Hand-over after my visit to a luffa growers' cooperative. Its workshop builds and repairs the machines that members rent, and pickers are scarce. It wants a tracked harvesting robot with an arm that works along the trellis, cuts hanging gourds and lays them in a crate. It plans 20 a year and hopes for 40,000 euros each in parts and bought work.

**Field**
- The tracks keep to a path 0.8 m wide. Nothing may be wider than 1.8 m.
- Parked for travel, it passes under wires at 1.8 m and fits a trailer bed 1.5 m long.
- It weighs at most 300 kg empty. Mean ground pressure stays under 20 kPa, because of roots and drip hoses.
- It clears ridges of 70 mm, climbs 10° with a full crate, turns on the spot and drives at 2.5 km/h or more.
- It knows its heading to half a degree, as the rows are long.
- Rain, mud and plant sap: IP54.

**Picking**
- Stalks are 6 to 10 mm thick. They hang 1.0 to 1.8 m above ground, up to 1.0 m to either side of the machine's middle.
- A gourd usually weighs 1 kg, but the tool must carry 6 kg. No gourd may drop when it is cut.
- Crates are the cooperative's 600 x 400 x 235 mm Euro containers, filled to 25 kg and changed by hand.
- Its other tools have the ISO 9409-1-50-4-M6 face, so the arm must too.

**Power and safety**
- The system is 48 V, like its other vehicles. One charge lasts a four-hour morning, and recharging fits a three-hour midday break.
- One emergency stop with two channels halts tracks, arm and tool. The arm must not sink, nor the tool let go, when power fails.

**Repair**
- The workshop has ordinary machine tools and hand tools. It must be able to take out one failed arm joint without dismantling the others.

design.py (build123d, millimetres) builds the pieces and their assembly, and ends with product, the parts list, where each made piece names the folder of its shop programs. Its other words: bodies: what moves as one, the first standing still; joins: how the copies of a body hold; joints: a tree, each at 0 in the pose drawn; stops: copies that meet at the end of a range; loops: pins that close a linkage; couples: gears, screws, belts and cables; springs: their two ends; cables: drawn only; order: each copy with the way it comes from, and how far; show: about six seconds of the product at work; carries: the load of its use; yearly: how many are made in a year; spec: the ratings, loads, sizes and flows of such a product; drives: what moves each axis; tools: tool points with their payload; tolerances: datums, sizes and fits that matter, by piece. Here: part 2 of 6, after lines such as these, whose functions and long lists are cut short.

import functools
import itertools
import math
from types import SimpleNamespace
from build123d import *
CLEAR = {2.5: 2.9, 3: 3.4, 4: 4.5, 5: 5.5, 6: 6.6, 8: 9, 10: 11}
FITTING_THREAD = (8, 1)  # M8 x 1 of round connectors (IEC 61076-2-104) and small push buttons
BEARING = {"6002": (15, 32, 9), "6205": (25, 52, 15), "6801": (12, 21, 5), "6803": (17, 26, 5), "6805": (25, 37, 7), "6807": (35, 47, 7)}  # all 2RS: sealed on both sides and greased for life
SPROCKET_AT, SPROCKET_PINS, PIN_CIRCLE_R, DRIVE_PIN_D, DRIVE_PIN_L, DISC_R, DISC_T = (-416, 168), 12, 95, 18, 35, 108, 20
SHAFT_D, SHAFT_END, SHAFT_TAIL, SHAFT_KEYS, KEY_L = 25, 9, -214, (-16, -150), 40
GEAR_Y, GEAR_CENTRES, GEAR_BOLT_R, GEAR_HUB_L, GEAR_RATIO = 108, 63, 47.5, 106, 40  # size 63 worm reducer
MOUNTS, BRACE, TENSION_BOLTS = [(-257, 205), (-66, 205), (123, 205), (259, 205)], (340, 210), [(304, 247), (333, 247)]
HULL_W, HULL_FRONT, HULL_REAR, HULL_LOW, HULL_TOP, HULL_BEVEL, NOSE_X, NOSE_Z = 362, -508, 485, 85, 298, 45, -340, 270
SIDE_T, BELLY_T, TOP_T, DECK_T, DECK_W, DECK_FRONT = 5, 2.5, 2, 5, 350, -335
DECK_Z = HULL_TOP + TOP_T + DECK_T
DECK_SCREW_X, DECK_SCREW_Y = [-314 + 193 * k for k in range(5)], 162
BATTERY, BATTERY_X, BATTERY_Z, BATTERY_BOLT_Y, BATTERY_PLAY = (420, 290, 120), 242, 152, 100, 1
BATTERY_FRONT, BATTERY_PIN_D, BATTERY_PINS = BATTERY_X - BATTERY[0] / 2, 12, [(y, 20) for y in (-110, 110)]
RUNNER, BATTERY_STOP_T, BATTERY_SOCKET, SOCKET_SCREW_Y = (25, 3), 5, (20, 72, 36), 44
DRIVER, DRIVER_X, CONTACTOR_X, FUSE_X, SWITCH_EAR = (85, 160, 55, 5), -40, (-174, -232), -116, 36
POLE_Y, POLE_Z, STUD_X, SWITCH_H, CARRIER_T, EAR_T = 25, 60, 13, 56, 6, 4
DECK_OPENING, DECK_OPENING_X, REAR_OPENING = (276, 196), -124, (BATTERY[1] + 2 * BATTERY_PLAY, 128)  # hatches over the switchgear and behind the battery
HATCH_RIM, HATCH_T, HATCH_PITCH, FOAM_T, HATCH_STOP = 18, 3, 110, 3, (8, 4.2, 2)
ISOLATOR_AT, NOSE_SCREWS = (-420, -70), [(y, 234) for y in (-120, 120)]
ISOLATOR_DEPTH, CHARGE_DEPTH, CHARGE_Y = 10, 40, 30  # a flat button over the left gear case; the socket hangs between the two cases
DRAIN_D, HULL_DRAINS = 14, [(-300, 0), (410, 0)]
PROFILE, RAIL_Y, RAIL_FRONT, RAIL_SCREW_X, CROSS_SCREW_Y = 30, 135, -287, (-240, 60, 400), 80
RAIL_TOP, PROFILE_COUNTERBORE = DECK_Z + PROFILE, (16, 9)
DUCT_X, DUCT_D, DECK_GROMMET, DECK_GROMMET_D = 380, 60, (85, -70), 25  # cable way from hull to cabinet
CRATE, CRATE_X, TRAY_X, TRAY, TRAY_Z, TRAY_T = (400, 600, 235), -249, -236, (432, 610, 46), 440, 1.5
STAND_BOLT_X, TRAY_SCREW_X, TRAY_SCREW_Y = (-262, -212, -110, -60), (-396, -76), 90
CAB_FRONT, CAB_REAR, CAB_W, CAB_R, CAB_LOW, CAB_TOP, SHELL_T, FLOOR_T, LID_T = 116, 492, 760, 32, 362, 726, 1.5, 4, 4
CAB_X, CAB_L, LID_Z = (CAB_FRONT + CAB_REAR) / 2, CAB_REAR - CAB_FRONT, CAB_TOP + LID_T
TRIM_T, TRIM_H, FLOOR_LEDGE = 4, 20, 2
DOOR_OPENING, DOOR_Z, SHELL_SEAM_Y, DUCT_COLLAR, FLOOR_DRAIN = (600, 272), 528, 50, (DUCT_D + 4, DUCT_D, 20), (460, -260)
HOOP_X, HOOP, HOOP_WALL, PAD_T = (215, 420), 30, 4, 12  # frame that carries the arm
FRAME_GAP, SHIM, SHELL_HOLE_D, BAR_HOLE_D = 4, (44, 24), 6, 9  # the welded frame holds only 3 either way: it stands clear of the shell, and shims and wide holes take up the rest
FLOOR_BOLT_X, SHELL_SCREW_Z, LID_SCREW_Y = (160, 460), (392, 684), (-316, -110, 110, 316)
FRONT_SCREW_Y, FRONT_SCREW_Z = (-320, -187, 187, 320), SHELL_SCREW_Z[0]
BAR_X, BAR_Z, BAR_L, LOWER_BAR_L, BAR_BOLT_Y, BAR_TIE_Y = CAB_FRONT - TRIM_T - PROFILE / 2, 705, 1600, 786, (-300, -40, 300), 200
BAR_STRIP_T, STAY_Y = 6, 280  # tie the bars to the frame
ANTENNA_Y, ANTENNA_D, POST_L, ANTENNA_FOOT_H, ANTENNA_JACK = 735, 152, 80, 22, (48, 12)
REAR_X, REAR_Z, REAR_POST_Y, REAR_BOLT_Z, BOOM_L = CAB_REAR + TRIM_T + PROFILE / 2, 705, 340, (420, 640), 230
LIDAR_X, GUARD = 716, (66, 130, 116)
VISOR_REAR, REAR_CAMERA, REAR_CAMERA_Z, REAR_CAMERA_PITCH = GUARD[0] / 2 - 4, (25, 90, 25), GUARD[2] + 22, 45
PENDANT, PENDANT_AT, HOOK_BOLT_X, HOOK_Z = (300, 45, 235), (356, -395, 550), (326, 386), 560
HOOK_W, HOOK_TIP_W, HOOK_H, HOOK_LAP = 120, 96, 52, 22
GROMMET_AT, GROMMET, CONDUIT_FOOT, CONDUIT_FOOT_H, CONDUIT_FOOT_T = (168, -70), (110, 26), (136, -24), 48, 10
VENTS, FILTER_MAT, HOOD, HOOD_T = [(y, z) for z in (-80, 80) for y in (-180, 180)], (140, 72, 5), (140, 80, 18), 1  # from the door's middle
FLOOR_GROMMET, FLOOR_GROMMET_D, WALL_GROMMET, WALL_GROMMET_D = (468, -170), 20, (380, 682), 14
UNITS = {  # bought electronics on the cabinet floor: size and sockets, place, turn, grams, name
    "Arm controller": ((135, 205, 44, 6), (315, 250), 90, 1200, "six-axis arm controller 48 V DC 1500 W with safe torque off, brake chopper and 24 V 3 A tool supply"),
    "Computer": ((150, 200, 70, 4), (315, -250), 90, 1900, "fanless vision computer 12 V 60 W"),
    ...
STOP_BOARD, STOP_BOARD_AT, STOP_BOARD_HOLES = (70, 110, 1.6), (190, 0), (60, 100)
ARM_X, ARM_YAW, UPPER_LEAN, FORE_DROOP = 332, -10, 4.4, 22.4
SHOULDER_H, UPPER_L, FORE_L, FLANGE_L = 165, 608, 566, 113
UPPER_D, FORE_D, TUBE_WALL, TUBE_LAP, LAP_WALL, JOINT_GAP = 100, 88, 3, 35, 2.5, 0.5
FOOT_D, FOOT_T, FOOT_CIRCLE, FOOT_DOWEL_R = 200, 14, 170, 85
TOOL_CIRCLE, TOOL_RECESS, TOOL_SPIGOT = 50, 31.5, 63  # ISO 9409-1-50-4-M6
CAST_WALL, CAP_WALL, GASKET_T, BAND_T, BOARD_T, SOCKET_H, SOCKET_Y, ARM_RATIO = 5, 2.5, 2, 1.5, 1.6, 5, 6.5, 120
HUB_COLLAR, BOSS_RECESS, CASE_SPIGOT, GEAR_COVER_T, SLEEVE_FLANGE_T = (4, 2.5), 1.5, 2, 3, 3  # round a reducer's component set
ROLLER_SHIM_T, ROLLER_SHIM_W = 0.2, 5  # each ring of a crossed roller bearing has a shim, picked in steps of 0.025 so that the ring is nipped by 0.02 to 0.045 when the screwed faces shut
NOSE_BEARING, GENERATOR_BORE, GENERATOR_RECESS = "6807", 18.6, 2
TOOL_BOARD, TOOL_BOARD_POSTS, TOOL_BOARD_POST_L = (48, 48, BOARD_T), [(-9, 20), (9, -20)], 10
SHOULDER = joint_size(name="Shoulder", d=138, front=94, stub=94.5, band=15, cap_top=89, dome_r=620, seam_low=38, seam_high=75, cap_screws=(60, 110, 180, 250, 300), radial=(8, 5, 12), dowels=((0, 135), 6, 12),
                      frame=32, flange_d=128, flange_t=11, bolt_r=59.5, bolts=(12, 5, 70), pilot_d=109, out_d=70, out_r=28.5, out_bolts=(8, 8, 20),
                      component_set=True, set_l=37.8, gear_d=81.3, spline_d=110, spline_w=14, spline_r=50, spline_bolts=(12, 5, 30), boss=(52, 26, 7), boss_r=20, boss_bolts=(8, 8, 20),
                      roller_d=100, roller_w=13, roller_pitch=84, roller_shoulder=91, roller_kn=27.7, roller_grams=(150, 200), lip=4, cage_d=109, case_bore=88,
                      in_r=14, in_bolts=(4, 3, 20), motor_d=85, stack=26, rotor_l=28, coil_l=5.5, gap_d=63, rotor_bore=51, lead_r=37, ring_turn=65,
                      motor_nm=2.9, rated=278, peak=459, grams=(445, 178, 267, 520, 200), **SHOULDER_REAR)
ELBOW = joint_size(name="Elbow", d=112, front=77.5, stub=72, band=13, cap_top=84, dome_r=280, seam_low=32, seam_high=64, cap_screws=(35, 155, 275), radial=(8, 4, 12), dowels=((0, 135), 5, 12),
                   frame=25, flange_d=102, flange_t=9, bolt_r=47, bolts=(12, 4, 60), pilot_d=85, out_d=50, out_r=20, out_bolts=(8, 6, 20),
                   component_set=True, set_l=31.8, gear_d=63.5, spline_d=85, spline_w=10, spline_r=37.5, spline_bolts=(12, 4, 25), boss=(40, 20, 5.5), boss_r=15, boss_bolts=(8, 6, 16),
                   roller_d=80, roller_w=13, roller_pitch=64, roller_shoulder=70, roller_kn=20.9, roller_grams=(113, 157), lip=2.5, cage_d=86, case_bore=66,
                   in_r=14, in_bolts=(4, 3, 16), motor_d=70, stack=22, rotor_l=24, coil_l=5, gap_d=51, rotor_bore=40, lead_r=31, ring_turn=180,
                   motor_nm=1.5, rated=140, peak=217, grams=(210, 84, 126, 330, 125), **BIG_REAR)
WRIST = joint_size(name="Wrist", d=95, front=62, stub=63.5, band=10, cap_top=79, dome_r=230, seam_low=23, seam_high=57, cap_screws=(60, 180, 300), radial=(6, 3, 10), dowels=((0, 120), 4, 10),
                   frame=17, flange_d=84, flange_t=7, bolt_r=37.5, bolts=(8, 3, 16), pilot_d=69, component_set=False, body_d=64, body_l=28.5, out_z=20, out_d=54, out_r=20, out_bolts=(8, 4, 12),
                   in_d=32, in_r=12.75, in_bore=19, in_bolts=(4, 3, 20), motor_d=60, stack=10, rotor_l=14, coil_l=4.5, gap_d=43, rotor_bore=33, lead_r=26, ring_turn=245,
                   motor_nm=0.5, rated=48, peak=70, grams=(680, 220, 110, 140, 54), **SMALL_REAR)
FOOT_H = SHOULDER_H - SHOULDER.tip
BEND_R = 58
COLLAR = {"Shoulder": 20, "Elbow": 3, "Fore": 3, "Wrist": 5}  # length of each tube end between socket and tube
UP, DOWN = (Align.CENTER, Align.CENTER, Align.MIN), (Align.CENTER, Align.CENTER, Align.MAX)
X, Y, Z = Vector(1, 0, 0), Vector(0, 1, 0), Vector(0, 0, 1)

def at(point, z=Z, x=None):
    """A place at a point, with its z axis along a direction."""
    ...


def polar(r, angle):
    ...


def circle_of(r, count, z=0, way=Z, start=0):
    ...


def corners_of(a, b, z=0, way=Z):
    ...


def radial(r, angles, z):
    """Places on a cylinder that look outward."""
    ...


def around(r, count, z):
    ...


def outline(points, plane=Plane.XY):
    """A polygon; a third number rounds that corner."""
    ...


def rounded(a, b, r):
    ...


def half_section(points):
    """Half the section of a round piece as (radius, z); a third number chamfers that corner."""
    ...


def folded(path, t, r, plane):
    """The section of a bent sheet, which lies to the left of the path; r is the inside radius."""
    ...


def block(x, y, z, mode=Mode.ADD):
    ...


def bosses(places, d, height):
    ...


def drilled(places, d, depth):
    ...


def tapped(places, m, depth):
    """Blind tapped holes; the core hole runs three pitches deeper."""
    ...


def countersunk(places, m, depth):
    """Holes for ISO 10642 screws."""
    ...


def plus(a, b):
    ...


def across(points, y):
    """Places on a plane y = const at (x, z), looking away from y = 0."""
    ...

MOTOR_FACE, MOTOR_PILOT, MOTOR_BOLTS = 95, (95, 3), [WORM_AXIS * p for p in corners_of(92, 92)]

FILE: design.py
def make_worm_wheel():
    half = [(47.5, 12), (20, 12), (20, GEAR_HUB_L / 2), (SHAFT_D / 2, GEAR_HUB_L / 2)]
    with BuildPart() as wheel:
        revolve(half_section(half + [(r, -z) for r, z in half[::-1]]), Axis.Z)
        block((0, SHAFT_D / 2 + 3.3), (-4, 4), (-GEAR_HUB_L / 2, GEAR_HUB_L / 2), Mode.SUBTRACT)
    return wheel.part


def make_worm():
    with BuildPart() as worm:
        revolve(half_section([(0, -134.9), (15, -134.9), (15, -3.1), (9.5, -3.1), (9.5, -42), (0, -42)]), Axis.Z)
        block((0, 12.3), (-3, 3), (-42, 0), Mode.SUBTRACT)
    return worm.part


def make_track_motor():
    with BuildPart() as motor:
        with BuildSketch():
            RectangleRounded(110, 110, 6)
        extrude(amount=12)
        with BuildSketch(Plane.XY.offset(12)):
            RegularPolygon(54, 8, major_radius=False, rotation=22.5)
        extrude(amount=190)
        bosses([(0, 0, 202)], 88, 30)  # brake and encoder
        bosses([at((0, 0, 0), -Z)], *MOTOR_PILOT)
        drilled(corners_of(92, 92, 12), CLEAR[8], 12)
        revolve(half_section([(0, -MOTOR_PILOT[1]), (9.55, -MOTOR_PILOT[1]), (9.55, 19.9), (30.5, 19.9), (30.5, 170.1), (0, 170.1)]), Axis.Z, mode=Mode.SUBTRACT)
    return motor.part


def make_track_motor_rotor():
    with BuildPart() as rotor:
        revolve(half_section([(0, -40), (9.5, -40, 1), (9.5, 20), (30, 20), (30, 170), (0, 170)]), Axis.Z)
        block((0, 12), (-3, 3), (-36, -6))
    return rotor.part


# ================================================================ hull and deck
DECK_SCREWS = [(x, s * DECK_SCREW_Y) for x in DECK_SCREW_X for s in (-1, 1)]
RAIL_SCREWS = [(x, s * RAIL_Y) for x in RAIL_SCREW_X for s in (-1, 1)]
CROSS_SCREWS = [(RAIL_FRONT - PROFILE / 2, s * CROSS_SCREW_Y) for s in (-1, 1)]
SWITCH_SCREWS = [(x, s * SWITCH_EAR) for x in (*CONTACTOR_X, FUSE_X) for s in (-1, 1)]
DRIVER_SCREWS = [(DRIVER_X, s * (DRIVER[1] / 2 + 8)) for s in (-1, 1)]
KEEL = [(HULL_FRONT, HULL_LOW + HULL_BEVEL), (HULL_FRONT + HULL_BEVEL, HULL_LOW), (HULL_REAR - HULL_BEVEL, HULL_LOW), (HULL_REAR, HULL_LOW + HULL_BEVEL)]
NOSE_WAY = Vector(NOSE_X - HULL_FRONT, 0, HULL_TOP - NOSE_Z).normalized()
ISOLATOR = at(Vector(NOSE_X, ISOLATOR_AT[1], HULL_TOP) + NOSE_WAY * (ISOLATOR_AT[0] - NOSE_X), NOSE_WAY.cross(Y)) * Pos(0, 0, TOP_T)
CHARGE_SOCKET = Pos(0, CHARGE_Y - ISOLATOR_AT[1], 0) * ISOLATOR
DECK_HATCH, REAR_HATCH = Pos(DECK_OPENING_X, 0, DECK_Z), at((HULL_REAR, 0, BATTERY_Z + REAR_OPENING[1] / 2), X, Y)
BATTERY_BOLTS, SOCKET_SCREWS = [(s * BATTERY_BOLT_Y, 0) for s in (-1, 1)], [(s * SOCKET_SCREW_Y, POLE_Z) for s in (-1, 1)]
BATTERY_NOSE = Pos(BATTERY_FRONT, 0, BATTERY_Z)
BATTERY_POSTS = [BATTERY_NOSE.inverse() * REAR_HATCH * Pos(*p, HATCH_STOP[2]) for p in BATTERY_BOLTS]


def level(points, z, way=Z):
    return [at((x, y, z), way) for x, y in points]


def lengthwise(points, x, way):
    """Places on a plane x = const at (y, z)."""
    return [at((x, y, z), way) for y, z in points]


def hatch_screws(opening, z, way=Z, where=Pos()):
    a, b = (size + HATCH_RIM for size in opening)
    along, up = (math.ceil(size / HATCH_PITCH) for size in (a, b))
    half = [*[(a * (k / along - 0.5), b / 2) for k in range(along + 1)], *[(a / 2, b * (k / up - 0.5)) for k in range(1, up)]]
    return [where * p for p in level([(s * x, s * y) for s in (-1, 1) for x, y in half], z, way)]


def hatchway(opening, where, t):
    """The opening in a wall, and the holes for the clinch nuts round it."""
    extrude(where * rounded(*opening, 6), amount=t, both=True, mode=Mode.SUBTRACT)
    drilled(hatch_screws(opening, 0, where=where), 5.4, t)


def make_hatch(opening, t=HATCH_T, bolts=(), vents=()):
    with BuildPart() as hatch:
        extrude(rounded(*(size + 2 * HATCH_RIM for size in opening), 8), amount=t)
        drilled(hatch_screws(opening, t), CLEAR[4], t)
        if bolts:
            drilled(level(bolts, t), CLEAR[6], t)
        if vents:
            with BuildSketch():
                with Locations(*vents):
                    with GridLocations(0, 12, 1, 5):
                        SlotOverall(120, 4)
            extrude(amount=t, mode=Mode.SUBTRACT)
    return hatch.part


def make_hatch_gasket(opening):
    """Closed-cell foam; the stops in its holes leave it squeezed by a third."""
    with BuildPart() as gasket:
        extrude(rounded(*(size + 2 * HATCH_RIM for size in opening), 8), amount=FOAM_T)
        extrude(rounded(*opening, 6), amount=FOAM_T, mode=Mode.SUBTRACT)
        drilled(hatch_screws(opening, FOAM_T), HATCH_STOP[0], FOAM_T)
    return gasket.part


def make_hull_side():
    with BuildPart() as side:
        extrude(outline([*[(*p, 7) for p in KEEL], (HULL_REAR, HULL_TOP), (NOSE_X, HULL_TOP, 20), (HULL_FRONT, NOSE_Z, 20)], Plane.XZ), amount=SIDE_T / 2, both=True)
        drilled(across(MOUNTS, SIDE_T / 2), CLEAR[10], SIDE_T)
        drilled(across([SPROCKET_AT], SIDE_T / 2), 55.4, SIDE_T)
        drilled(across([plus(SPROCKET_AT, polar(GEAR_BOLT_R, 45 + 90 * k)) for k in range(4)], SIDE_T / 2), CLEAR[8], SIDE_T)
    return side.part


def make_belly():
    with BuildPart() as belly:
        extrude(folded([(HULL_FRONT, NOSE_Z - 20), *KEEL, (HULL_REAR, HULL_TOP)], BELLY_T, 4, Plane.XZ), amount=HULL_W / 2 - SIDE_T, both=True)
        hatchway(REAR_OPENING, REAR_HATCH, BELLY_T)
        drilled(lengthwise(NOSE_SCREWS, HULL_FRONT, -X), 5.4, BELLY_T)
        drilled(level(HULL_DRAINS, HULL_LOW + BELLY_T), DRAIN_D, BELLY_T)
    return belly.part


def make_switchgear_carrier():
    """A fork of plate on the belly, so that no screw goes through the hull."""
    rear, front, wide, tip, outer, inner = DRIVER_X + 22, DRIVER_X - 22, DRIVER[1] / 2 + 16, CONTACTOR_X[1] - 16, SWITCH_EAR + 8, SWITCH_EAR - 8
    half = [(rear, wide, 4), (front, wide, 4), (front, outer, 4), (tip, outer, 4), (tip, inner, 4), (front, inner, 4)]
    with BuildPart() as carrier:
        extrude(outline(half + [(x, -y, r) for x, y, r in half[::-1]]), amount=CARRIER_T, dir=-Z)
        drilled(level(SWITCH_SCREWS + DRIVER_SCREWS, 0), 4, CARRIER_T)
    return carrier.part


def make_battery_runner():
    """An angle along z, its corner on the axis: it runs from the sill of the rear opening to the stop."""
    leg, t = RUNNER
    with BuildPart() as runner:
        extrude(outline([(0, 0), (leg, 0), (leg, t), (t, t), (t, leg), (0, leg)]), amount=(HULL_REAR - BELLY_T - BATTERY_FRONT) / 2, both=True)
    return runner.part


def make_battery_stop():
    """A bulkhead ahead of the battery: it takes the two guide pins and carries the socket."""
    half = [(HULL_W / 2 - SIDE_T, -8), (HULL_W / 2 - SIDE_T, 34), (SOCKET_SCREW_Y + 10, 34, 10), (SOCKET_SCREW_Y + 10, POLE_Z + 28, 6)]
    with BuildPart() as stop:
        extrude(outline(half + [(-y, *rest) for y, *rest in half[::-1]], Plane.YZ), amount=BATTERY_STOP_T, dir=-X)
        extrude(Plane.YZ * Pos(0, POLE_Z) * rounded(BATTERY_SOCKET[1] + 1, BATTERY_SOCKET[2] + 1, 4), amount=BATTERY_STOP_T, dir=-X, mode=Mode.SUBTRACT)
        drilled(lengthwise(BATTERY_PINS, 0, X), BATTERY_PIN_D + 1, BATTERY_STOP_T)
        drilled(lengthwise(SOCKET_SCREWS, 0, X), 4, BATTERY_STOP_T)
    return stop.part


def make_battery_socket():
    reach, width, height = BATTERY_SOCKET
    with BuildPart() as plug:
        extrude(Plane.YZ * Pos(0, POLE_Z) * rounded(width, height, 4), amount=reach, both=True)
        chamfer(plug.edges().group_by(Axis.X)[-1], 3)
        block((-BATTERY_STOP_T - EAR_T, -BATTERY_STOP_T), (-SOCKET_SCREW_Y - 6, SOCKET_SCREW_Y + 6), (POLE_Z - 10, POLE_Z + 10))
        drilled(lengthwise(SOCKET_SCREWS, -BATTERY_STOP_T, X), CLEAR[4], EAR_T)
    return plug.part


def make_ledge():
    half = HULL_W / 2 - SIDE_T - DECK_SCREW_Y
    with BuildPart() as ledge:
        block((DECK_FRONT, HULL_REAR - 10), (-half, half), (-8, 0))
        drilled([(x, 0, 0) for x in DECK_SCREW_X], 6, 8)
    return ledge.part


def make_top_cover():
    with BuildPart() as cover:
        extrude(folded([(HULL_FRONT, NOSE_Z - 50), (HULL_FRONT, NOSE_Z), (NOSE_X, HULL_TOP), (HULL_REAR, HULL_TOP)], TOP_T, 18, Plane.XZ), amount=HULL_W / 2, both=True)
        hatch = [(x, y, 6) for x, y in ((DECK_FRONT + 15, -148), (HULL_REAR - 25, -148), (HULL_REAR - 25, 148), (DECK_FRONT + 15, 148))]
        extrude(outline(hatch, Plane.XY.offset(HULL_TOP)), amount=5, both=True, mode=Mode.SUBTRACT)
        drilled(level(DECK_SCREWS, HULL_TOP + TOP_T), CLEAR[6], TOP_T)
        drilled([ISOLATOR, CHARGE_SOCKET], 22.3, TOP_T)
        drilled(lengthwise(NOSE_SCREWS, HULL_FRONT - TOP_T, -X), CLEAR[4], TOP_T)
    return cover.part


def make_deck():
    with BuildPart() as deck:
        with BuildSketch():
            with Locations(((DECK_FRONT + HULL_REAR) / 2, 0)):
                RectangleRounded(HULL_REAR - DECK_FRONT, DECK_W, 8)
        extrude(amount=-DECK_T)
        drilled(level(DECK_SCREWS + RAIL_SCREWS + CROSS_SCREWS, 0), CLEAR[6], DECK_T)
        drilled([(DUCT_X, 0, 0)], DUCT_D, DECK_T)
        drilled([(*DECK_GROMMET, 0)], DECK_GROMMET_D, DECK_T)
        hatchway(DECK_OPENING, Pos(DECK_OPENING_X, 0, 0), DECK_T)
    return deck.part


def make_grommet(length, width, panel, holes):
    """A membrane grommet for a round or long hole, pierced for its cables at (x, y, d); z = 0 is the top of the panel."""
    with BuildPart() as grommet:
        for grow, z, height, mode in ((0, 0, -panel, Mode.ADD), (6, 0, 2, Mode.ADD), (2, -panel, -1.5, Mode.ADD), (-6, -1, -panel - 1, Mode.SUBTRACT)):
            with BuildSketch(Plane.XY.offset(z)):
                SlotOverall(length + grow, width + grow, rotation=90) if length > width else Circle((width + grow) / 2)
            extrude(amount=height, mode=mode)
        for x, y, d in holes:
            drilled([(x, y, 2)], d, 3)
    return grommet.part


def make_panel_fitting(depth):
    """The power button, or the charging socket under its cap."""
    with BuildPart() as button:
        revolve(half_section([(0, -depth), (11, -depth), (11, 0), (21, 0), (21, 4, 1.5), (16, 4), (16, 9, 2), (0, 9)]), Axis.Z)
    return button.part


def make_profile(length, holes_x=(), holes_y=(), tap=0):
    """30 x 30 profile with 8 mm slots, along z from 0; holes_x and holes_y are cross holes as (z, d), tap is the depth of an M8 in its core."""
    half = PROFILE / 2
    slot = [(half + 1, 4.1), (half - 2.2, 4.1), (half - 2.2, 8.25), (half - 5.2, 8.25), (half - 9, 4.45)]
    with BuildPart() as bar:
        with BuildSketch():
            RectangleRounded(PROFILE, PROFILE, 2)
            with PolarLocations(0, 4):
                Polygon(*slot, *[(x, -y) for x, y in slot[::-1]], align=None, mode=Mode.SUBTRACT)
            Circle(3.4, mode=Mode.SUBTRACT)
        extrude(amount=length)
        for places, way in ((holes_x, X), (holes_y, -Y)):
            for z, d in places:
                drilled([at(way * half + Z * z, way)], d, PROFILE)
                if d > 8:  # the head of an M8 sits on the slot's floor
                    drilled([at(way * half + Z * z, way)], *PROFILE_COUNTERBORE)
        if tap:
            drilled([at((0, 0, 0), -Z)], 8, tap)
    return bar.part


POST_TOP, REAR_BAR_L = REAR_Z - PROFILE / 2, 2 * REAR_POST_Y + PROFILE
PROFILES = {
    "Rail": (HULL_REAR - RAIL_FRONT,),
    "Cross rail": (2 * RAIL_Y + PROFILE,),
    "Crossbar": (BAR_L, [(BAR_L / 2 + y, 6.4) for y in (-ANTENNA_Y, -BAR_TIE_Y, BAR_TIE_Y, ANTENNA_Y)]),
    "Lower bar": (LOWER_BAR_L, [], [(LOWER_BAR_L / 2 + y, 6.4) for y in BAR_BOLT_Y]),
    "Rear bar": (REAR_BAR_L, [(REAR_BAR_L / 2 + s * REAR_POST_Y, 8.1) for s in (-1, 1)], [(REAR_BAR_L / 2, 8.1)]),
    "Rear post": (POST_TOP - CAB_LOW, [(POST_TOP - z, 6.4) for z in REAR_BOLT_Z], [], 20),
    "Boom": (BOOM_L, [], [], 20),
}


def make_end_cap():
    with BuildPart() as cap:
        with BuildSketch():
            RectangleRounded(PROFILE, PROFILE, 2)
        extrude(amount=3)
        Cylinder(3.43, 8, align=DOWN)
    return cap.part


def make_tray_stand(side):
    """A Z of sheet: its foot lies on the rail, its top reaches forward under the tray."""
    web = RAIL_Y - 20
    with BuildPart() as stand:
        extrude(folded([(TRAY_SCREW_Y - 18, TRAY_Z - 3), (web - 3, TRAY_Z - 3), (web - 3, RAIL_TOP), (RAIL_Y + 15, RAIL_TOP)], 3, 3, Plane.YZ.offset(TRAY_SCREW_X[0] - 20)), amount=374, dir=X)
        nose = STAND_BOLT_X[0] - 18
        extrude(outline([(nose, RAIL_TOP - 1), (nose, RAIL_TOP + 25), (TRAY_SCREW_X[0] - 21, TRAY_Z - 25), (TRAY_SCREW_X[0] - 21, RAIL_TOP - 1)], Plane.XZ), amount=200, both=True, mode=Mode.SUBTRACT)
        drilled([(x, RAIL_Y, RAIL_TOP + 3) for x in STAND_BOLT_X], CLEAR[6], 3)
        drilled([(x, TRAY_SCREW_Y, TRAY_Z) for x in TRAY_SCREW_X], CLEAR[4], 3)
        if side < 0:
            mirror(about=Plane.XZ, mode=Mode.REPLACE)
    return stand.part


def make_tray():
    """Four walls fold up from the floor, and their lips flare out to lead the crate in."""
    length, width, wall = TRAY
    flare, lip, relief = 15, 26, 2 * TRAY_T + 0.5
    with BuildPart() as tray:
        Box(length - 2 * relief, width - 2 * relief, TRAY_T, align=UP)
        for out, reach, span in ((X, length, width), (-X, length, width), (Y, width, length), (-Y, width, length)):
            a, b = reach / 2, span / 2 - relief
            extrude(folded([(a - 20, 0), (a, 0), (a, wall), (a + flare, wall + lip)], TRAY_T, TRAY_T, Plane((0, 0, 0), out, out.cross(Z))), amount=b, both=True)
            rise = (out * flare + Z * lip).normalized()
            slope, top = Plane(out * a + Z * wall, out.cross(Z), out.cross(Z).cross(rise)), math.hypot(flare, lip)
            extrude(outline([(-b, 2), (b, 2), (b + flare, top, 3), (-b - flare, top, 3)], slope), amount=TRAY_T, dir=slope.z_dir)
        drilled([(x - TRAY_X, s * TRAY_SCREW_Y, TRAY_T) for x in TRAY_SCREW_X for s in (-1, 1)], CLEAR[4], TRAY_T)
    return tray.part


def make_crate():
    length, width, height = CRATE
    rib, depth, foot = 3, 14, 12
    with BuildPart() as crate:  # 600 x 400 Euro container
        Box(length - 2 * depth, width - 2 * depth, height, align=UP)
        for low, xs, ys in ((foot, (118, 168, 183), (201, 255, 283)), (height - 30, (43,), (70,))):
            with BuildSketch(Plane.XY.offset(low)):
                with Locations(*[(s * x, 0) for x in xs for s in (-1, 1)]):
                    Rectangle(rib, width)
                with Locations(*[(0, s * y) for y in ys for s in (-1, 1)]):
                    Rectangle(length, rib)
            extrude(amount=height - low)
        with BuildSketch(*[Plane.XY.offset(z) for z in (height - rib, height - 30, height - 54, foot)]):
            RectangleRounded(length, width, depth)
        with BuildSketch(*[Plane.XY.offset(z) for z in (112, 56)]):  # these stop at the plain panels
            RectangleRounded(length, width, depth)
            Rectangle(234, width, mode=Mode.SUBTRACT)
            Rectangle(length, 400, mode=Mode.SUBTRACT)
        extrude(amount=rib)
        with Locations(*[(0, s * (width - rib) / 2, height - 40) for s in (-1, 1)]):
            Box(132, rib, 24)  # hand grips
        with Locations(*corners_of(86, width, height - 35), *corners_of(length - depth, 440, height)):
            Box(8, 10, 8, mode=Mode.SUBTRACT)
        with BuildSketch(Plane.XY.offset(7)):
            RectangleRounded(length - 2 * depth - 5, width - 2 * depth - 5, 6)
        extrude(amount=height, mode=Mode.SUBTRACT)
        Box(length - 40, width - 40, 4, align=UP, mode=Mode.SUBTRACT)
    return crate.part


def make_battery():
    """From the foot of its nose. Tapered pins find the stop before the socket mates; two posts on its back take the rear hatch's bolts."""
    length, (reach, width, height) = BATTERY[0], BATTERY_SOCKET
    with BuildPart() as pack:
        Box(*BATTERY, align=(Align.MIN, Align.CENTER, Align.MIN))
        fillet(pack.edges().filter_by(Axis.X), 8)
        chamfer(pack.edges().group_by(Axis.X)[0], 6)
        bosses(lengthwise(BATTERY_PINS, 0, -X), BATTERY_PIN_D, reach + 8)
        chamfer(pack.edges().group_by(Axis.X)[0], 3)
        extrude(Plane.YZ * Pos(0, POLE_Z) * rounded(width + 1, height + 1, 4), amount=reach, dir=X, mode=Mode.SUBTRACT)
        bosses([p * at((0, 0, 0), -Z) for p in BATTERY_POSTS], 20, BATTERY_POSTS[0].position.X - length)
        drilled(BATTERY_POSTS, 6, 16)
        extrude(folded([(length, -60), (length + 26, -60), (length + 26, 60), (length, 60)], 6, 6, Plane.XY.offset(POLE_Z)), amount=6, both=True)  # handle
    return pack.part

def make_unit(width, length, height, sockets):
    """A boxed electronic unit with cooling grooves, two ears and a row of keyed sockets on top."""
    with BuildPart() as unit:
        Box(width, length, height, align=UP)
        Box(width / 2, length + 30, EAR_T, align=UP)
        with Locations((0, length / 6, height)):
            with GridLocations(width / 7, 0, 6, 1):
                Box(width / 14, length / 2, 8, mode=Mode.SUBTRACT)
        with Locations((0, -length / 3, height)):
            with GridLocations(width / sockets, 0, sockets, 1):
                Box(0.8 * width / sockets, length / 5, 8, align=UP)
        drilled([(0, s * (length / 2 + 8), EAR_T) for s in (-1, 1)], CLEAR[4], EAR_T)
    return unit.part


def make_switchgear():
    """A contactor or fuse holder: a body on a foot, with two studs."""
    with BuildPart() as unit:
        Box(30, 2 * SWITCH_EAR + 14, EAR_T, align=UP)
        Cylinder(26, SWITCH_H, align=UP)
        bosses([(s * STUD_X, 0, SWITCH_H) for s in (-1, 1)], 10, 8)
        drilled([(0, s * SWITCH_EAR, EAR_T) for s in (-1, 1)], CLEAR[4], EAR_T)
    return unit.part


# ================================================================ cabinet
ARM_BASE, DOOR = Pos(ARM_X, 0, LID_Z), at((CAB_REAR, 0, DOOR_Z), X, Y)
FOOT_BOLTS = [plus((ARM_X, 0), polar(FOOT_CIRCLE / 2, 45 + 90 * k)) for k in range(4)]
FOOT_DOWELS = [(ARM_X, s * FOOT_DOWEL_R) for s in (-1, 1)]
FLOOR_BOLTS = [(x, s * RAIL_Y) for x in FLOOR_BOLT_X for s in (-1, 1)]
LID_SCREWS = [(x, y) for x in HOOP_X for y in LID_SCREW_Y]
SHELL_SCREWS = [(x, z) for x in HOOP_X for z in SHELL_SCREW_Z]
UNIT_SCREWS = [plus(place, polar(s * (size[1] / 2 + 8), 90 + turn)) for size, place, turn, *_ in UNITS.values() for s in (-1, 1)]
STOP_POSTS = [plus(STOP_BOARD_AT, (i * STOP_BOARD_HOLES[0] / 2, k * STOP_BOARD_HOLES[1] / 2)) for i in (-1, 1) for k in (-1, 1)]
INNER_W, INNER_FRONT = CAB_W - 2 * (SHELL_T + FRAME_GAP), CAB_FRONT + SHELL_T + FRAME_GAP
BAR_BOLTS = [(y, BAR_Z - PROFILE) for y in BAR_BOLT_Y]
REAR_BOLTS = [(s * REAR_POST_Y, z) for s in (-1, 1) for z in REAR_BOLT_Z]
FRONT_SCREWS = [(y, FRONT_SCREW_Z) for y in FRONT_SCREW_Y]
HOOK_BOLTS = [(x, HOOK_Z) for x in HOOK_BOLT_X]
WALL_SCREWS = across(SHELL_SCREWS, CAB_W / 2) + across(SHELL_SCREWS, -CAB_W / 2) + lengthwise(FRONT_SCREWS, CAB_FRONT, -X)
FOOT_CLAMP_SCREWS = [plus(CONDUIT_FOOT, (s * 11, 54)) for s in (-1, 1)]


def make_bearer():
    with BuildPart() as bearer:
        block((CAB_FRONT + 10, HULL_REAR), (-PROFILE / 2, PROFILE / 2), (RAIL_TOP, CAB_LOW - FLOOR_T))
        drilled([(x, 0, CAB_LOW) for x in FLOOR_BOLT_X], CLEAR[6], 40)
    return bearer.part


def make_cabinet_floor():
    with BuildPart() as floor:
        with BuildSketch():
            with Locations((CAB_X, 0)):
                RectangleRounded(CAB_L + 2 * FLOOR_LEDGE, CAB_W + 2 * FLOOR_LEDGE, CAB_R + FLOOR_LEDGE)
        extrude(amount=-FLOOR_T)
        drilled([(DUCT_X, 0, 0)], DUCT_D, FLOOR_T)
        drilled(level([FLOOR_GROMMET], 0), FLOOR_GROMMET_D, FLOOR_T)
        drilled(level([FLOOR_DRAIN], 0), DRAIN_D, FLOOR_T)
        drilled(level(FLOOR_BOLTS, 0), CLEAR[6], FLOOR_T)
        drilled(level(UNIT_SCREWS, 0), 4, FLOOR_T)
        drilled(level(STOP_POSTS, 0), 3, FLOOR_T)
    return floor.part


def make_floor_sealant():
    """A bead on the floor's ledge, all round the shell."""
    with BuildPart() as bead:
        extrude(rounded(CAB_L + 2 * FLOOR_LEDGE, CAB_W + 2 * FLOOR_LEDGE, CAB_R + FLOOR_LEDGE), amount=3)
        chamfer(bead.edges().group_by(Axis.Z)[-1], FLOOR_LEDGE - 0.5)
        extrude(rounded(CAB_L, CAB_W, CAB_R), amount=3, mode=Mode.SUBTRACT)
    return bead.part


def make_frame_tube(length, holes=(), m=0):
    with BuildPart() as tube:
        with BuildSketch():
            RectangleRounded(HOOP, HOOP, HOOP_WALL + 1)
            RectangleRounded(HOOP - 2 * HOOP_WALL, HOOP - 2 * HOOP_WALL, 1, mode=Mode.SUBTRACT)
        extrude(amount=length)
        drilled([at((HOOP / 2, 0, z), X) for z in holes], m, HOOP_WALL + 1)
    return tube.part


def make_frame_post():
    return make_frame_tube(CAB_TOP - HOOP - CAB_LOW, [z - CAB_LOW for z in SHELL_SCREW_Z], 4)


def make_frame_beam():
    return make_frame_tube(INNER_W, [INNER_W / 2 + y for y in LID_SCREW_Y], 4)


def make_front_strip():
    with BuildPart() as strip:  # takes the front wall's screws
        block((0, 5), (-340, 340), (0, 40))
        drilled(lengthwise([(y, z - CAB_LOW) for y, z in FRONT_SCREWS], 0, -X), 4, 5)
    return strip.part


def make_bar_strip():
    with BuildPart() as strip:  # takes the lower bar's bolts
        block((0, BAR_STRIP_T), (-320, 320), (-PROFILE / 2, PROFILE / 2))
        drilled(lengthwise([(y, 0) for y in BAR_BOLT_Y], 0, -X), 6, BAR_STRIP_T)
    return strip.part


def make_stay():
    with BuildPart() as stay:
        block((INNER_FRONT + BAR_STRIP_T, HOOP_X[0] - HOOP / 2), (-2.5, 2.5), (BAR_Z - 1.5 * PROFILE, BAR_Z + PROFILE / 2))
    return stay.part


def make_arm_pad():
    with BuildPart() as pad:
        block((HOOP_X[0] + HOOP / 2, HOOP_X[1] - HOOP / 2), (-110, 110), (-PAD_T, 0))
        drilled([(ARM_X, 0, 0)], DUCT_D, PAD_T)
        drilled(level(FOOT_BOLTS + FOOT_DOWELS, 0), 8, PAD_T)
    return pad.part


def make_cabinet_shell():
    """One sheet, closed by a welded seam through the sill and the header of its doorway."""
    y = CAB_W / 2
    with BuildPart() as shell:
        path = [(CAB_REAR, SHELL_SEAM_Y + 0.2), (CAB_REAR, y), (CAB_FRONT, y), (CAB_FRONT, -y), (CAB_REAR, -y), (CAB_REAR, SHELL_SEAM_Y)]
        extrude(folded(path, SHELL_T, CAB_R - SHELL_T, Plane.XY.offset(CAB_LOW)), amount=CAB_TOP - CAB_LOW, dir=Z)
        drilled(WALL_SCREWS, SHELL_HOLE_D, SHELL_T)
        drilled(lengthwise(BAR_BOLTS, CAB_FRONT, -X), BAR_HOLE_D, SHELL_T)
        drilled(lengthwise(REAR_BOLTS, CAB_REAR, X) + across(HOOK_BOLTS, -y), CLEAR[6], SHELL_T)
        hatchway(DOOR_OPENING, DOOR, SHELL_T)
        drilled(across([WALL_GROMMET], -y), WALL_GROMMET_D, SHELL_T)
    return shell.part


def make_shell_shim():
    """It drops over a started screw, x up. The fitter picks it from sheets in steps of 0.5; drawn is the middle one."""
    length, width = SHIM
    with BuildPart() as shim:
        with BuildSketch():
            with Locations(((length - width) / 2, 0)):
                RectangleRounded(length, width, 5)
            SlotCenterPoint((-width / 2, 0), (0, 0), CLEAR[6], mode=Mode.SUBTRACT)
        extrude(amount=-FRAME_GAP)
    return shim.part


def make_vent_hood():
    """On the door, y up: a roof and two cheeks fold back from its face, and it is open below."""
    (width, height, depth), relief = HOOD, 2 * HOOD_T + 0.2
    a, b = width / 2, height / 2
    with BuildPart() as hood:
        extrude(folded([(a, 0), (a, depth), (-a, depth), (-a, 0)], HOOD_T, HOOD_T, Plane.XZ.offset(b)), amount=height - relief, dir=Y)
        extrude(folded([(b, 0), (b, depth), (0, depth)], HOOD_T, HOOD_T, Plane.YZ), amount=a - relief, both=True)
    return hood.part


def make_lid():
    with BuildPart() as lid:
        with BuildSketch():
            with Locations((CAB_X, 0)):
                RectangleRounded(CAB_L + 2 * TRIM_T, CAB_W + 2 * TRIM_T, CAB_R + TRIM_T)
            with Locations(GROMMET_AT):
                SlotOverall(*GROMMET, rotation=90, mode=Mode.SUBTRACT)
        extrude(amount=-LID_T)
        drilled([(ARM_X, 0, 0)], DUCT_D, LID_T)
        drilled(level(FOOT_BOLTS + FOOT_DOWELS, 0), CLEAR[8], LID_T)
        drilled(level(LID_SCREWS, 0), CLEAR[4], LID_T)
        drilled(level(FOOT_CLAMP_SCREWS, 0), 5.4, LID_T)
    return lid.part


def make_lid_trim():
    with BuildPart() as trim:
        with BuildSketch():
            RectangleRounded(CAB_L + 2 * TRIM_T, CAB_W + 2 * TRIM_T, CAB_R + TRIM_T)
            RectangleRounded(CAB_L, CAB_W, CAB_R, mode=Mode.SUBTRACT)
        extrude(amount=-TRIM_H)
    return trim.part


def make_antenna_foot():
    with BuildPart() as foot:
        revolve(half_section([(3.3, 0), (44, 0, 1), (44, 10, 2.5), (36, 10), (22, 13), (12, ANTENNA_FOOT_H), (3.3, ANTENNA_FOOT_H)]), Axis.Z)
    return foot.part


ANTENNA_THREAD = (15.875, 25.4 / 11)  # 5/8-11 UNC


def make_antenna_post():
    r = ANTENNA_THREAD[0] / 2
    with BuildPart() as post:
        revolve(half_section([(0, 0), (9.5, 0, 0.5), (9.5, POST_L), (6.25, POST_L), (6.25, POST_L + 5), (r, POST_L + 5), (r, POST_L + 18, 1.5), (0, POST_L + 18)]), Axis.Z)
        tapped([at((0, 0, 0), -Z)], 6, 16)
    return post.part


def make_antenna():
    r = ANTENNA_D / 2
    with BuildPart() as antenna:
        with BuildSketch(Plane.XZ):
            with BuildLine():
                Polyline((0, 54), (0, 0), (20, 0), (26, 8), (r - 10, 16), (r, 20), (r, 27), (r - 4, 29), (r - 7, 34))
                RadiusArc((r - 7, 34), (0, 54), -135)
            make_face()
        revolve(axis=Axis.Z)
        bosses([(-ANTENNA_JACK[0], ANTENNA_JACK[1], -6)], 13, 22)  # TNC socket
        drilled([at((0, 0, 0), -Z)], ANTENNA_THREAD[0], 21)
    return antenna.part


def make_pendant_hook():
    """y = 0 lies on the cabinet's wall; the tapered tongue finds a funnel in the pendant's back."""
    with BuildPart() as hook:
        extrude(folded([(0, -14), (0, 22), (-24, 22), (-24, HOOK_H)], 2, 2, Plane.YZ), amount=HOOK_W / 2, both=True)
        half = [(HOOK_W / 2, -14), (HOOK_W / 2, HOOK_H - HOOK_LAP + 4), (HOOK_TIP_W / 2, HOOK_H, 5)]
        extrude(outline(half + [(-x, *rest) for x, *rest in half[::-1]], Plane.XZ), amount=30, both=True, mode=Mode.INTERSECT)
        drilled(across([(x - PENDANT_AT[0], 0) for x in HOOK_BOLT_X], -2), CLEAR[6], 2)
    return hook.part


SCREEN, SCREEN_AT, STOP_AT, GRIP_LOBE = (216, 168), (-18, -4), (124, 90), (14, 22)
KEYS = [(x, 38 - 20 * k) for x in (114, 135) for k in range(7)] + [(68, 96), (90, 96)]


def make_pendant():
    """About the middle of its back; its face looks toward -y, and a hand grip swells from its upper left corner."""
    width, depth, height = PENDANT
    a, b, top = width / 2, height / 2, HOOK_Z + HOOK_H - PENDANT_AT[2]
    lobe = [(60 - a, b, 20), (36 - a, b + GRIP_LOBE[1], 20), (6 - a, b + GRIP_LOBE[1], 25), (-a - GRIP_LOBE[0], b - 25, 60), (-a - GRIP_LOBE[0], b - 55, 25), (-a, b - 75, 25)]
    lip = top - HOOK_LAP
    with BuildPart() as case:
        extrude(outline([(-a, -b, 18), (a, -b, 18), (a, b, 18), *lobe], Plane.XZ), amount=depth, dir=-Y)
        fillet(case.edges().group_by(Axis.Y)[0], 4)
        fillet(case.edges().group_by(Axis.Y)[-1], 10)
        with Locations(*across([SCREEN_AT], -depth)):
            Box(SCREEN[0] + 2.4, SCREEN[1] + 2.4, 6, mode=Mode.SUBTRACT)
        block((-HOOK_W / 2 - 15, HOOK_W / 2 + 15), (-14, 0), (lip - 44, lip), Mode.SUBTRACT)
        funnel = [(-14, lip), (-1.5, lip), (-8.8, top - 8), (-8.8, top), (-11.2, top), (-11.2, top - 8)]
        extrude(outline(funnel, Plane.YZ), amount=HOOK_W / 2 + 0.5, both=True, mode=Mode.SUBTRACT)
    return case.part


def make_slab(a, b, height):
    with BuildPart() as slab:
        Box(a, b, height, align=UP)
    return slab.part


def make_button(d, height):
    with BuildPart() as button:
        revolve(half_section([(0, 0), (d / 2, 0), (d / 2, height, min(height, d) / 4), (0, height)]), Axis.Z)
    return button.part


def make_stop_button():
    with BuildPart() as button:
        revolve(outline([(0, 0), (10, 0), (10, 8), (15, 8), (15, 22, 4), (0, 22)], Plane.XZ), Axis.Z)
    return button.part


LIDAR_SCREWS, GUARD_BOLT_X, GUARD_AT = [(0, -24), (0, 24)], 20, Pos(LIDAR_X, 0, REAR_Z + PROFILE / 2)
REAR_CAMERA_SCREWS, REAR_CAMERA_PLUG = [(s * REAR_CAMERA_PITCH / 2, REAR_CAMERA_Z) for s in (-1, 1)], Pos(VISOR_REAR + 6, -REAR_CAMERA[1] / 2 - 8, REAR_CAMERA_Z - 8)


def visor_screws(out=0):
    return [p for s in (-1, 1) for p in across([(x, GUARD[2] - 7) for x in (-10, 14)], s * (GUARD[1] / 2 + out))]


def make_lidar_guard():
    length, width, height = GUARD
    with BuildPart() as guard:
        extrude(folded([(-width / 2, height - 2), (-width / 2, 0), (width / 2, 0), (width / 2, height - 2)], 3, 3, Plane.YZ), amount=length / 2, both=True)
        drilled(across([(0, 74)], width / 2), 44, width)
        drilled([(s * GUARD_BOLT_X, 0, 3) for s in (-1, 1)], CLEAR[6], 3)
        drilled(level(LIDAR_SCREWS, 3), CLEAR[4], 3)
        drilled(visor_screws(), 3, 3)
    return guard.part


def make_lidar_visor():
    front, rear, y, z = 14 - GUARD[0] / 2, VISOR_REAR, GUARD[1] / 2 + 0.2, GUARD[2] + 2
    with BuildPart() as visor:
        extrude(folded([(-y, z - 15), (-y, z), (y, z), (y, z - 15)], 2, 2, Plane.YZ.offset(front)), amount=rear - front - 6, dir=X)
        extrude(folded([(0, z), (rear, z), (rear, z + 32)], 2, 2, Plane.XZ), amount=y - 4, both=True)
        drilled(visor_screws(2.2), CLEAR[3], 2)
        drilled(lengthwise(REAR_CAMERA_SCREWS, rear, X), CLEAR[3], 2)
    return visor.part


def make_rear_camera():
    """Behind the visor's upright, with its angled plug at the left end."""
    depth, width, height = REAR_CAMERA
    with BuildPart() as camera:
        extrude(Plane.YZ.offset(VISOR_REAR) * Pos(0, REAR_CAMERA_Z) * rounded(width, height, 10), amount=depth, dir=X)
        with Locations(REAR_CAMERA_PLUG * Pos(0, 3, 0)):
            Box(9, 16, 12, align=UP)
        drilled(lengthwise([(y, REAR_CAMERA_Z) for y in (-25, 0, 25)], VISOR_REAR + depth, X), 12, 1)  # lenses
        drilled(lengthwise(REAR_CAMERA_SCREWS, VISOR_REAR, -X), 3, 6)
    return camera.part


def make_lidar():
    with BuildPart() as lidar:
        Box(60, 60, 52, align=UP)
        fillet(lidar.edges().filter_by(Axis.Z), 6)
        revolve(half_section([(0, 52), (28, 52), (24, 86, 3), (0, 86)]), Axis.Z)
        block((-30, 30), (-9, 9), (0, 7), Mode.SUBTRACT)
        drilled(level(LIDAR_SCREWS, 0, -Z), 4, 8)
    return lidar.part


# ================================================================ arm: skin
def socket_cut(j):
    """What is machined from a link's end to take an output flange or tube end: the bore, and the groove for the band. z = 0 is the mouth, the link lies below."""
    return [half_section([(0, 1), (j.socket_d / 2 + 1.5, 1), (j.socket_d / 2, -0.5), (j.socket_d / 2, -j.band), (0, -j.band)]),
            half_section([(j.r - BAND_T, 1), (j.r + 3, 1), (j.r + 3, -j.band), (j.r - BAND_T, -j.band)])]


def socket_screws(j, mouth):
    return [mouth * p for p in around(j.r - BAND_T, j.radial[0], j.screw_z)]


def socket_dowels(j, mouth):
    """They carry the torque, and are spaced so that a coupling goes together one way only."""
    return [mouth * p for p in radial(j.r - BAND_T, j.dowels[0], -j.band / 2)]


def socket(j, mouth):
    for section in socket_cut(j):
        revolve(mouth * section, Axis(mouth), mode=Mode.SUBTRACT)
    countersunk(socket_screws(j, mouth), j.radial[1], 6)  # under the band
    drilled(socket_dowels(j, mouth), j.dowels[1], 6)


def stub_mouth(j):
    return at(X * j.stub, X, Z)


def seam(j, lift=0):
    """The slanted plane between housing and cap; it looks toward the cap."""
    return Plane((0, 0, j.seam_z), Y, (-j.seam_slope, 0, -1)).offset(lift)


def cap_lugs(j):
    """The spot faces on which the cap's pillars stand."""
    return [at((x, y, round(j.seam_z - j.seam_slope * x) + 4), -Z) for x, y in (polar(j.lug_r, a) for a in j.cap_screws)]


def cap_screw_length(j, lug):
    return 40 if j.cap_top + lug.position.Z > 50 else 25 if j.cap_top + lug.position.Z > 38 else 16


@functools.cache
def housing_skin(name, stock=0):
    """The barrel and its side stub, as one blended body."""
    j = JOINT_SIZES[name]
    with BuildPart() as skin:
        bosses([(0, 0, -j.cap_top - 10)], j.d, j.cap_top + 10 + j.front + stock)
        bosses([at((0, 0, 0), X, Y)], j.d - 2, j.stub + stock)
        fillet(skin.edges().filter_by(GeomType.BSPLINE), 5)
        split(bisect_by=seam(j, stock), keep=Keep.BOTTOM)
    return skin.part


def housing_room(j, stock=0, reach=1):
    """The hollow of a housing; with stock on the seats and a longer reach it is the foundry's core."""
    inside, seat_r = j.r - CAST_WALL, j.pilot_d / 2 - stock
    with BuildPart() as side:
        bosses([at((0, 0, 0), X, Y)], j.socket_d - 5, j.stub + reach)
        with Locations((0, 0, j.ledge - 16)):
            Cylinder(j.r + 0.5, j.d, align=UP, mode=Mode.SUBTRACT)
    with BuildPart() as room:
        revolve(outline([(0, -j.seam_high - reach), (inside, -j.seam_high - reach), (inside, j.ledge - 22, 3), (seat_r, j.ledge - 19), (seat_r, j.ledge + stock),
                         (j.mouth_d / 2 - stock, j.ledge + stock, 2.5)[:3 if stock else 2], (j.mouth_d / 2 - stock, j.front + reach), (0, j.front + reach)], Plane.XZ), Axis.Z)
        add(side.part)
        with Locations(*[lug * Pos(0, 0, -14) for lug in cap_lugs(j)]):
            Cylinder(5, 100, align=UP, mode=Mode.SUBTRACT)
    return room.part


def make_housing(j):
    with BuildPart() as housing:
        add(housing_skin(j.name))
        add(housing_room(j), mode=Mode.SUBTRACT)
        revolve(half_section([(0, j.front - 1), (j.mouth_d / 2, j.front - 1), (j.mouth_d / 2 + 1, j.front), (0, j.front)]), Axis.Z, mode=Mode.SUBTRACT)  # lead-in for the seal
        tapped(circle_of(j.bolt_r, j.bolts[0], j.ledge), j.bolts[1], 2 * j.bolts[1] + 2.5)
        with Locations(*cap_lugs(j)):
            Cylinder(6, 20, align=UP, mode=Mode.SUBTRACT)
        tapped(cap_lugs(j), 3, 8)
        socket(j, stub_mouth(j))
        drilled(radial(j.r, [0], j.front - 4), 2, 1.5)  # the joint is zeroed with a gauge from this mark to the next link's first dowel
    return housing.part


def cap_body(j, wall):
    """A barrel under a shallow dome, whose crown lies away from the stub."""
    with BuildPart() as body:
        Cylinder(j.r - wall, j.cap_top + 5, align=DOWN)
        with Locations((-0.15 * j.d, 0, j.dome_r - j.cap_top)):
            Sphere(j.dome_r - wall, rotation=(90, 0, 0), mode=Mode.INTERSECT)
        fillet(body.faces().filter_by(GeomType.SPHERE)[0].edges(), 7 - wall)
    return body.part


def make_cap(j):
    with BuildPart() as room:
        add(cap_body(j, CAP_WALL))
        with Locations(*cap_lugs(j)):
            Cylinder(6.5, 100, align=UP, mode=Mode.SUBTRACT)
    with BuildPart() as cap:
        add(cap_body(j, 0))
        add(room.part, mode=Mode.SUBTRACT)
        split(bisect_by=seam(j, 0.8 * GASKET_T), keep=Keep.TOP)
        bosses(cap_lugs(j), 9, 12)
        for lug in cap_lugs(j):
            with Locations(lug * Pos(0, 0, 80)):
                CounterBoreHole(CLEAR[3] / 2, 3.4, 86 - cap_screw_length(j, lug), 81)
    return cap.part


def make_gasket(j):
    stretch = math.hypot(1, j.seam_slope)
    with BuildPart() as gasket:
        with BuildSketch():
            Ellipse(j.r, j.r * stretch)
            Ellipse(j.r - 3.3, (j.r - 3.3) * stretch, mode=Mode.SUBTRACT)
        extrude(amount=GASKET_T)
    return gasket.part


FOOT_MOUTH = Pos(0, 0, FOOT_H)


def make_arm_foot():
    j, r = SHOULDER, FOOT_D / 2
    bolts = circle_of(FOOT_CIRCLE / 2, 4, FOOT_T, start=45)
    with BuildPart() as foot:
        revolve(outline([(j.socket_d / 2 - 3, 0), (r, 0), (r, FOOT_T + 4, 6), (j.r + 4, FOOT_H - j.band - 14, 20), (j.r, FOOT_H - j.band), (j.r, FOOT_H), (j.socket_d / 2 - 3, FOOT_H)], Plane.XZ), Axis.Z)
        with BuildSketch(Plane.XY.offset(FOOT_T)):
            with PolarLocations(FOOT_CIRCLE / 2 + 15, 4, start_angle=45):
                SlotCenterToCenter(30, 24)
        extrude(amount=FOOT_H, mode=Mode.SUBTRACT)
        drilled(bolts, CLEAR[8], FOOT_T)
        drilled(circle_of(FOOT_DOWEL_R, 2, 0, -Z, 90), 8, 12)
        socket(j, FOOT_MOUTH)
    return foot.part


BEND_MOUTHS = [at(Z * ELBOW.stub, Z, X), stub_mouth(ELBOW)]


def bend_body(d, reach):
    with BuildPart() as body:
        with BuildLine(Plane.XZ):
            FilletPolyline((0, reach), (0, 0), (reach, 0), radius=BEND_R)
        with BuildSketch(Plane.XY.offset(reach)):
            Circle(d / 2)
        sweep()
    return body.part


def make_elbow_bend():
    with BuildPart() as bend:
        add(bend_body(ELBOW.d - 1, ELBOW.stub))
        add(bend_body(ELBOW.socket_d - 4, ELBOW.stub + 1), mode=Mode.SUBTRACT)
        for mouth in BEND_MOUTHS:
            socket(ELBOW, mouth)
    return bend.part


def make_tube_end(j, tube_d, collar):
    """Its spigot, below z = 0, goes into a socket; the tube is bonded over its other end."""
    lap_r, bore_r, spigot_r = tube_d / 2 - LAP_WALL - 0.08, tube_d / 2 - TUBE_WALL - 4, j.socket_d / 2 - 0.06
    inner = [(bore_r, collar - 8), (spigot_r - 10, 0), (spigot_r - 10, -j.band)] if spigot_r - 10 > bore_r + 4 else [(bore_r, collar + 2), (min(bore_r, spigot_r - 9), 0), (min(bore_r, spigot_r - 9), -j.band)]
    with BuildPart() as end:
        revolve(half_section([(spigot_r, -j.band, 0.6), (spigot_r, 0.1), (j.r - 0.5, 0.1), (j.r - 0.5, 2), (tube_d / 2, collar), (lap_r, collar), (lap_r, collar + TUBE_LAP, 1), (bore_r, collar + TUBE_LAP), *inner]), Axis.Z)
        drilled(around(j.socket_d / 2, j.radial[0], j.screw_z), j.radial[1], 18)
        drilled(radial(j.socket_d / 2, j.dowels[0], -j.band / 2), j.dowels[1], 18)
    return end.part


def make_link_tube(d, length):
    """Both ends are bored to size for their bonded laps."""
    r, lap, deep = d / 2, d / 2 - LAP_WALL, TUBE_LAP + 1
    half = [(r - TUBE_WALL, deep + 1), (lap, deep), (lap, 0, 0.5), (r, 0)]
    with BuildPart() as tube:
        revolve(half_section(half + [(p[0], length - p[1], *p[2:]) for p in half[::-1]]), Axis.Z)
    return tube.part


UPPER_TUBE_L = UPPER_L - SHOULDER.stub - COLLAR["Shoulder"] - ELBOW.stub - COLLAR["Elbow"]
FORE_TUBE_L = FORE_L - ELBOW.stub - COLLAR["Fore"] - WRIST.stub - COLLAR["Wrist"]
TOOL_FLANGE_H, FLANGE_FLOOR, LIGHT_Z, FLANGE_PORT_Z = FLANGE_L - WRIST.tip, 15, (15, 19), 30
FLANGE_PORTS = radial(WRIST.r - 1, (-55, 180, 0), FLANGE_PORT_Z)
LIGHT_PORT = at((0, WRIST.r - 2.5, sum(LIGHT_Z) / 2), Y)


def make_tool_flange():
    """z = 0 is the face of ISO 9409-1-50-4-M6, which looks down."""
    r = WRIST.r - 0.5
    with BuildPart() as flange:
        revolve(half_section([(0, 6), (TOOL_RECESS / 2, 6), (TOOL_RECESS / 2, 0, 0.5), (TOOL_SPIGOT / 2, 0, 1), (TOOL_SPIGOT / 2, 6.5), (r, 6.5, 1), (r, LIGHT_Z[0]), (r - 2, LIGHT_Z[0]), (r - 2, LIGHT_Z[1]),
                              (r, LIGHT_Z[1]), (r, TOOL_FLANGE_H), (r - 8, TOOL_FLANGE_H), (r - 8, FLANGE_FLOOR), (0, FLANGE_FLOOR)]), Axis.Z)
        tapped(level(TOOL_BOARD_POSTS, FLANGE_FLOOR), 3, 9)
        tapped(circle_of(TOOL_CIRCLE / 2, 4, 0, -Z, 45), 6, 9)
        drilled([at((TOOL_CIRCLE / 2, 0, 0), -Z)], 6, 8)
        drilled([p * Pos(0, 0, 1) for p in FLANGE_PORTS], FITTING_THREAD[0], 12)
        drilled([LIGHT_PORT], 2.5, 8)
        socket(WRIST, Pos(0, 0, TOOL_FLANGE_H))
    return flange.part


def make_tool_board():
    with BuildPart() as board:
        Box(*TOOL_BOARD, align=UP)
        drilled(level(TOOL_BOARD_POSTS, BOARD_T), 3.2, BOARD_T)
    return board.part


def make_port_fitting(d, height):
    """A button or socket that is screwed into the tool flange."""
    with BuildPart() as fitting:
        revolve(half_section([(0, -9), (4, -9, 0.5), (4, 0.5), (d / 2, 0.5), (d / 2, height, 1), (0, height)]), Axis.Z)
    return fitting.part


# ================================================================ arm: inside of a joint
JOINT_SIZES = {j.name: j for j in (SHOULDER, ELBOW, WRIST)}
OUTPUT_WEB = {"Shoulder": 7, "Elbow": 8, "Wrist": 6}


def make_reducer_case(j):
    body, shaft = j.body_d / 2, j.in_bore / 2 + 3
    with BuildPart() as case:  # circular spline and outer ring of the crossed roller bearing
        revolve(half_section([(shaft + 0.05, j.seat - j.body_l), (body, j.seat - j.body_l, 0.8), (body, j.seat), (j.flange_d / 2, j.seat), (j.flange_d / 2, j.seat + j.flange_t), (body, j.seat + j.flange_t),
                              (body, j.face - 3, 0.8), (j.out_d / 2 + 0.05, j.face - 3), (j.out_d / 2 + 0.05, j.seat + 2.2), (shaft + 0.05, j.seat + 2.2)]), Axis.Z)
        drilled(circle_of(j.bolt_r, j.bolts[0], j.seat + j.flange_t), CLEAR[j.bolts[1]], j.flange_t)
    return case.part


def make_reducer_output(j):
    shaft = j.in_bore / 2 + 3.45
    with BuildPart() as output:  # flexspline and inner ring
        revolve(half_section([(shaft, j.seat + 2.3), (j.out_d / 2, j.seat + 2.3), (j.out_d / 2, j.face, 0.5), (shaft, j.face)]), Axis.Z)
        drilled(circle_of(j.out_r, j.out_bolts[0], j.face), j.out_bolts[1], 11)
    return output.part


def make_reducer_input(j):
    bore = j.in_bore / 2
    with BuildPart() as shaft:  # wave generator
        revolve(half_section([(bore, j.input_end, 0.4), (j.in_d / 2, j.input_end), (j.in_d / 2, j.input_end + 6.9), (bore + 3, j.input_end + 6.9), (bore + 3, j.face - 1), (bore, j.face - 1)]), Axis.Z)
        drilled(circle_of(j.in_r, j.in_bolts[0], j.input_end, -Z), j.in_bolts[1], 6.6)
    return shaft.part


def spline_screws(j, z):
    """They look to the rear, half-way between the long screws."""
    return circle_of(j.spline_r, j.spline_bolts[0], z, -Z, 180 / j.bolts[0])


def boss_screws(j, z):
    """They look to the rear, half-way between the output flange's screws."""
    return circle_of(j.boss_r, j.boss_bolts[0], z, -Z, 180 / j.out_bolts[0])


def make_circular_spline(j):
    with BuildPart() as spline:
        revolve(half_section([(j.gear_d / 2 + 0.05, j.spline_z), (j.spline_d / 2, j.spline_z, 0.4), (j.spline_d / 2, j.spline_z + j.spline_w, 0.4), (j.gear_d / 2 + 0.05, j.spline_z + j.spline_w)]), Axis.Z)
        drilled(spline_screws(j, j.spline_z), CLEAR[j.spline_bolts[1]], j.spline_w)
    return spline.part


def make_flexspline(j):
    r, (boss, bore, t), floor, teeth = j.gear_d / 2, j.boss, j.boss_z - 3, j.spline_z + j.spline_w
    with BuildPart() as cup:
        revolve(half_section([(r - 1.2, j.spline_z), (r, j.spline_z), (r, floor, 0.5), (boss / 2, floor), (boss / 2, j.boss_z, 0.4), (bore / 2, j.boss_z), (bore / 2, j.boss_z - t), (boss / 2 + 1, j.boss_z - t),
                              (boss / 2 + 1, floor - 0.8), (r - 0.8, floor - 0.8), (r - 0.8, teeth), (r - 1.2, teeth)]), Axis.Z)
        drilled(boss_screws(j, j.boss_z - t), CLEAR[j.boss_bolts[1]], t)
    return cup.part


def make_wave_generator(j):
    r, nose, bore, top = j.gear_d / 2 - 1.25, BEARING[NOSE_BEARING][0] / 2 + 0.01, GENERATOR_BORE / 2, j.spline_z + j.spline_w
    floor = j.spline_z - 0.3
    with BuildPart() as cam:
        revolve(half_section([(bore, floor), (nose, floor), (nose, floor - GENERATOR_RECESS, 0.3), (nose + 1.8, floor - GENERATOR_RECESS), (nose + 1.8, j.spline_z + 1), (r, j.spline_z + 1, 0.4), (r, top, 0.6), (bore, top)]), Axis.Z)
        drilled(circle_of(j.in_r, j.in_bolts[0], top), CLEAR[j.in_bolts[1]], top - floor)
    return cam.part


def make_gear_case(j):
    """It centres the circular spline at the rear, and through a shim its spigot clamps the crossed roller bearing's outer ring in the bearing cap."""
    r, spigot, front, floor, shim = j.flange_d / 2, j.roller_d / 2 - 0.01, j.roller_z - CASE_SPIGOT, j.spline_z + j.spline_w, j.roller_z - ROLLER_SHIM_T
    with BuildPart() as case:
        revolve(half_section([(j.spline_d / 2 + 0.01, j.seat, 0.5), (r, j.seat, 0.5), (r, front, 0.5), (spigot, front), (spigot, shim, 0.4), (j.roller_shoulder / 2, shim), (j.roller_shoulder / 2, j.roller_z - 4),
                              (j.case_bore / 2, j.roller_z - 4), (j.case_bore / 2, floor), (j.spline_d / 2 + 0.01, floor)]), Axis.Z)
        drilled(circle_of(j.bolt_r, j.bolts[0], front), CLEAR[j.bolts[1]], front - j.seat)
        tapped(spline_screws(j, floor), j.spline_bolts[1], 14.5)
    return case.part

def make_bearing_cap(j):
    """The long screws draw it, the gear case and the motor sleeve down on the housing's ledge."""
    rear, lip = j.roller_z - CASE_SPIGOT, j.roller_z + j.roller_w
    with BuildPart() as ring:
        revolve(half_section([(j.roller_d / 2 + 0.01, rear, 0.5), (j.flange_d / 2, rear, 0.5), (j.flange_d / 2, j.head_z, 0.3), (j.cage_d / 2, j.head_z), (j.cage_d / 2, lip + j.lip, 0.5),
                              (j.roller_shoulder / 2, lip + j.lip), (j.roller_shoulder / 2, lip), (j.roller_d / 2 + 0.01, lip)]), Axis.Z)
        drilled(circle_of(j.bolt_r, j.bolts[0], j.head_z), CLEAR[j.bolts[1]], j.head_z - rear)
    return ring.part


def make_output_hub(j):
    """The flexspline is screwed into its recess; the output flange clamps the bearing's inner ring against its collar."""
    r, bore, rear, recess = j.out_d / 2 - 0.005, j.shaft_bore / 2 + 0.5, j.roller_z - HUB_COLLAR[1], j.boss[0] / 2 + 0.01
    with BuildPart() as hub:
        revolve(half_section([(bore, j.boss_z), (recess, j.boss_z), (recess, rear), (r + HUB_COLLAR[0], rear, 0.4), (r + HUB_COLLAR[0], j.roller_z), (r, j.roller_z), (r, j.face, 0.5), (bore, j.face, 0.5)]), Axis.Z)
        drilled(boss_screws(j, j.boss_z), j.boss_bolts[1], j.face - j.boss_z)
        drilled(circle_of(j.out_r, j.out_bolts[0], j.face), j.out_bolts[1], j.face - rear)
    return hub.part
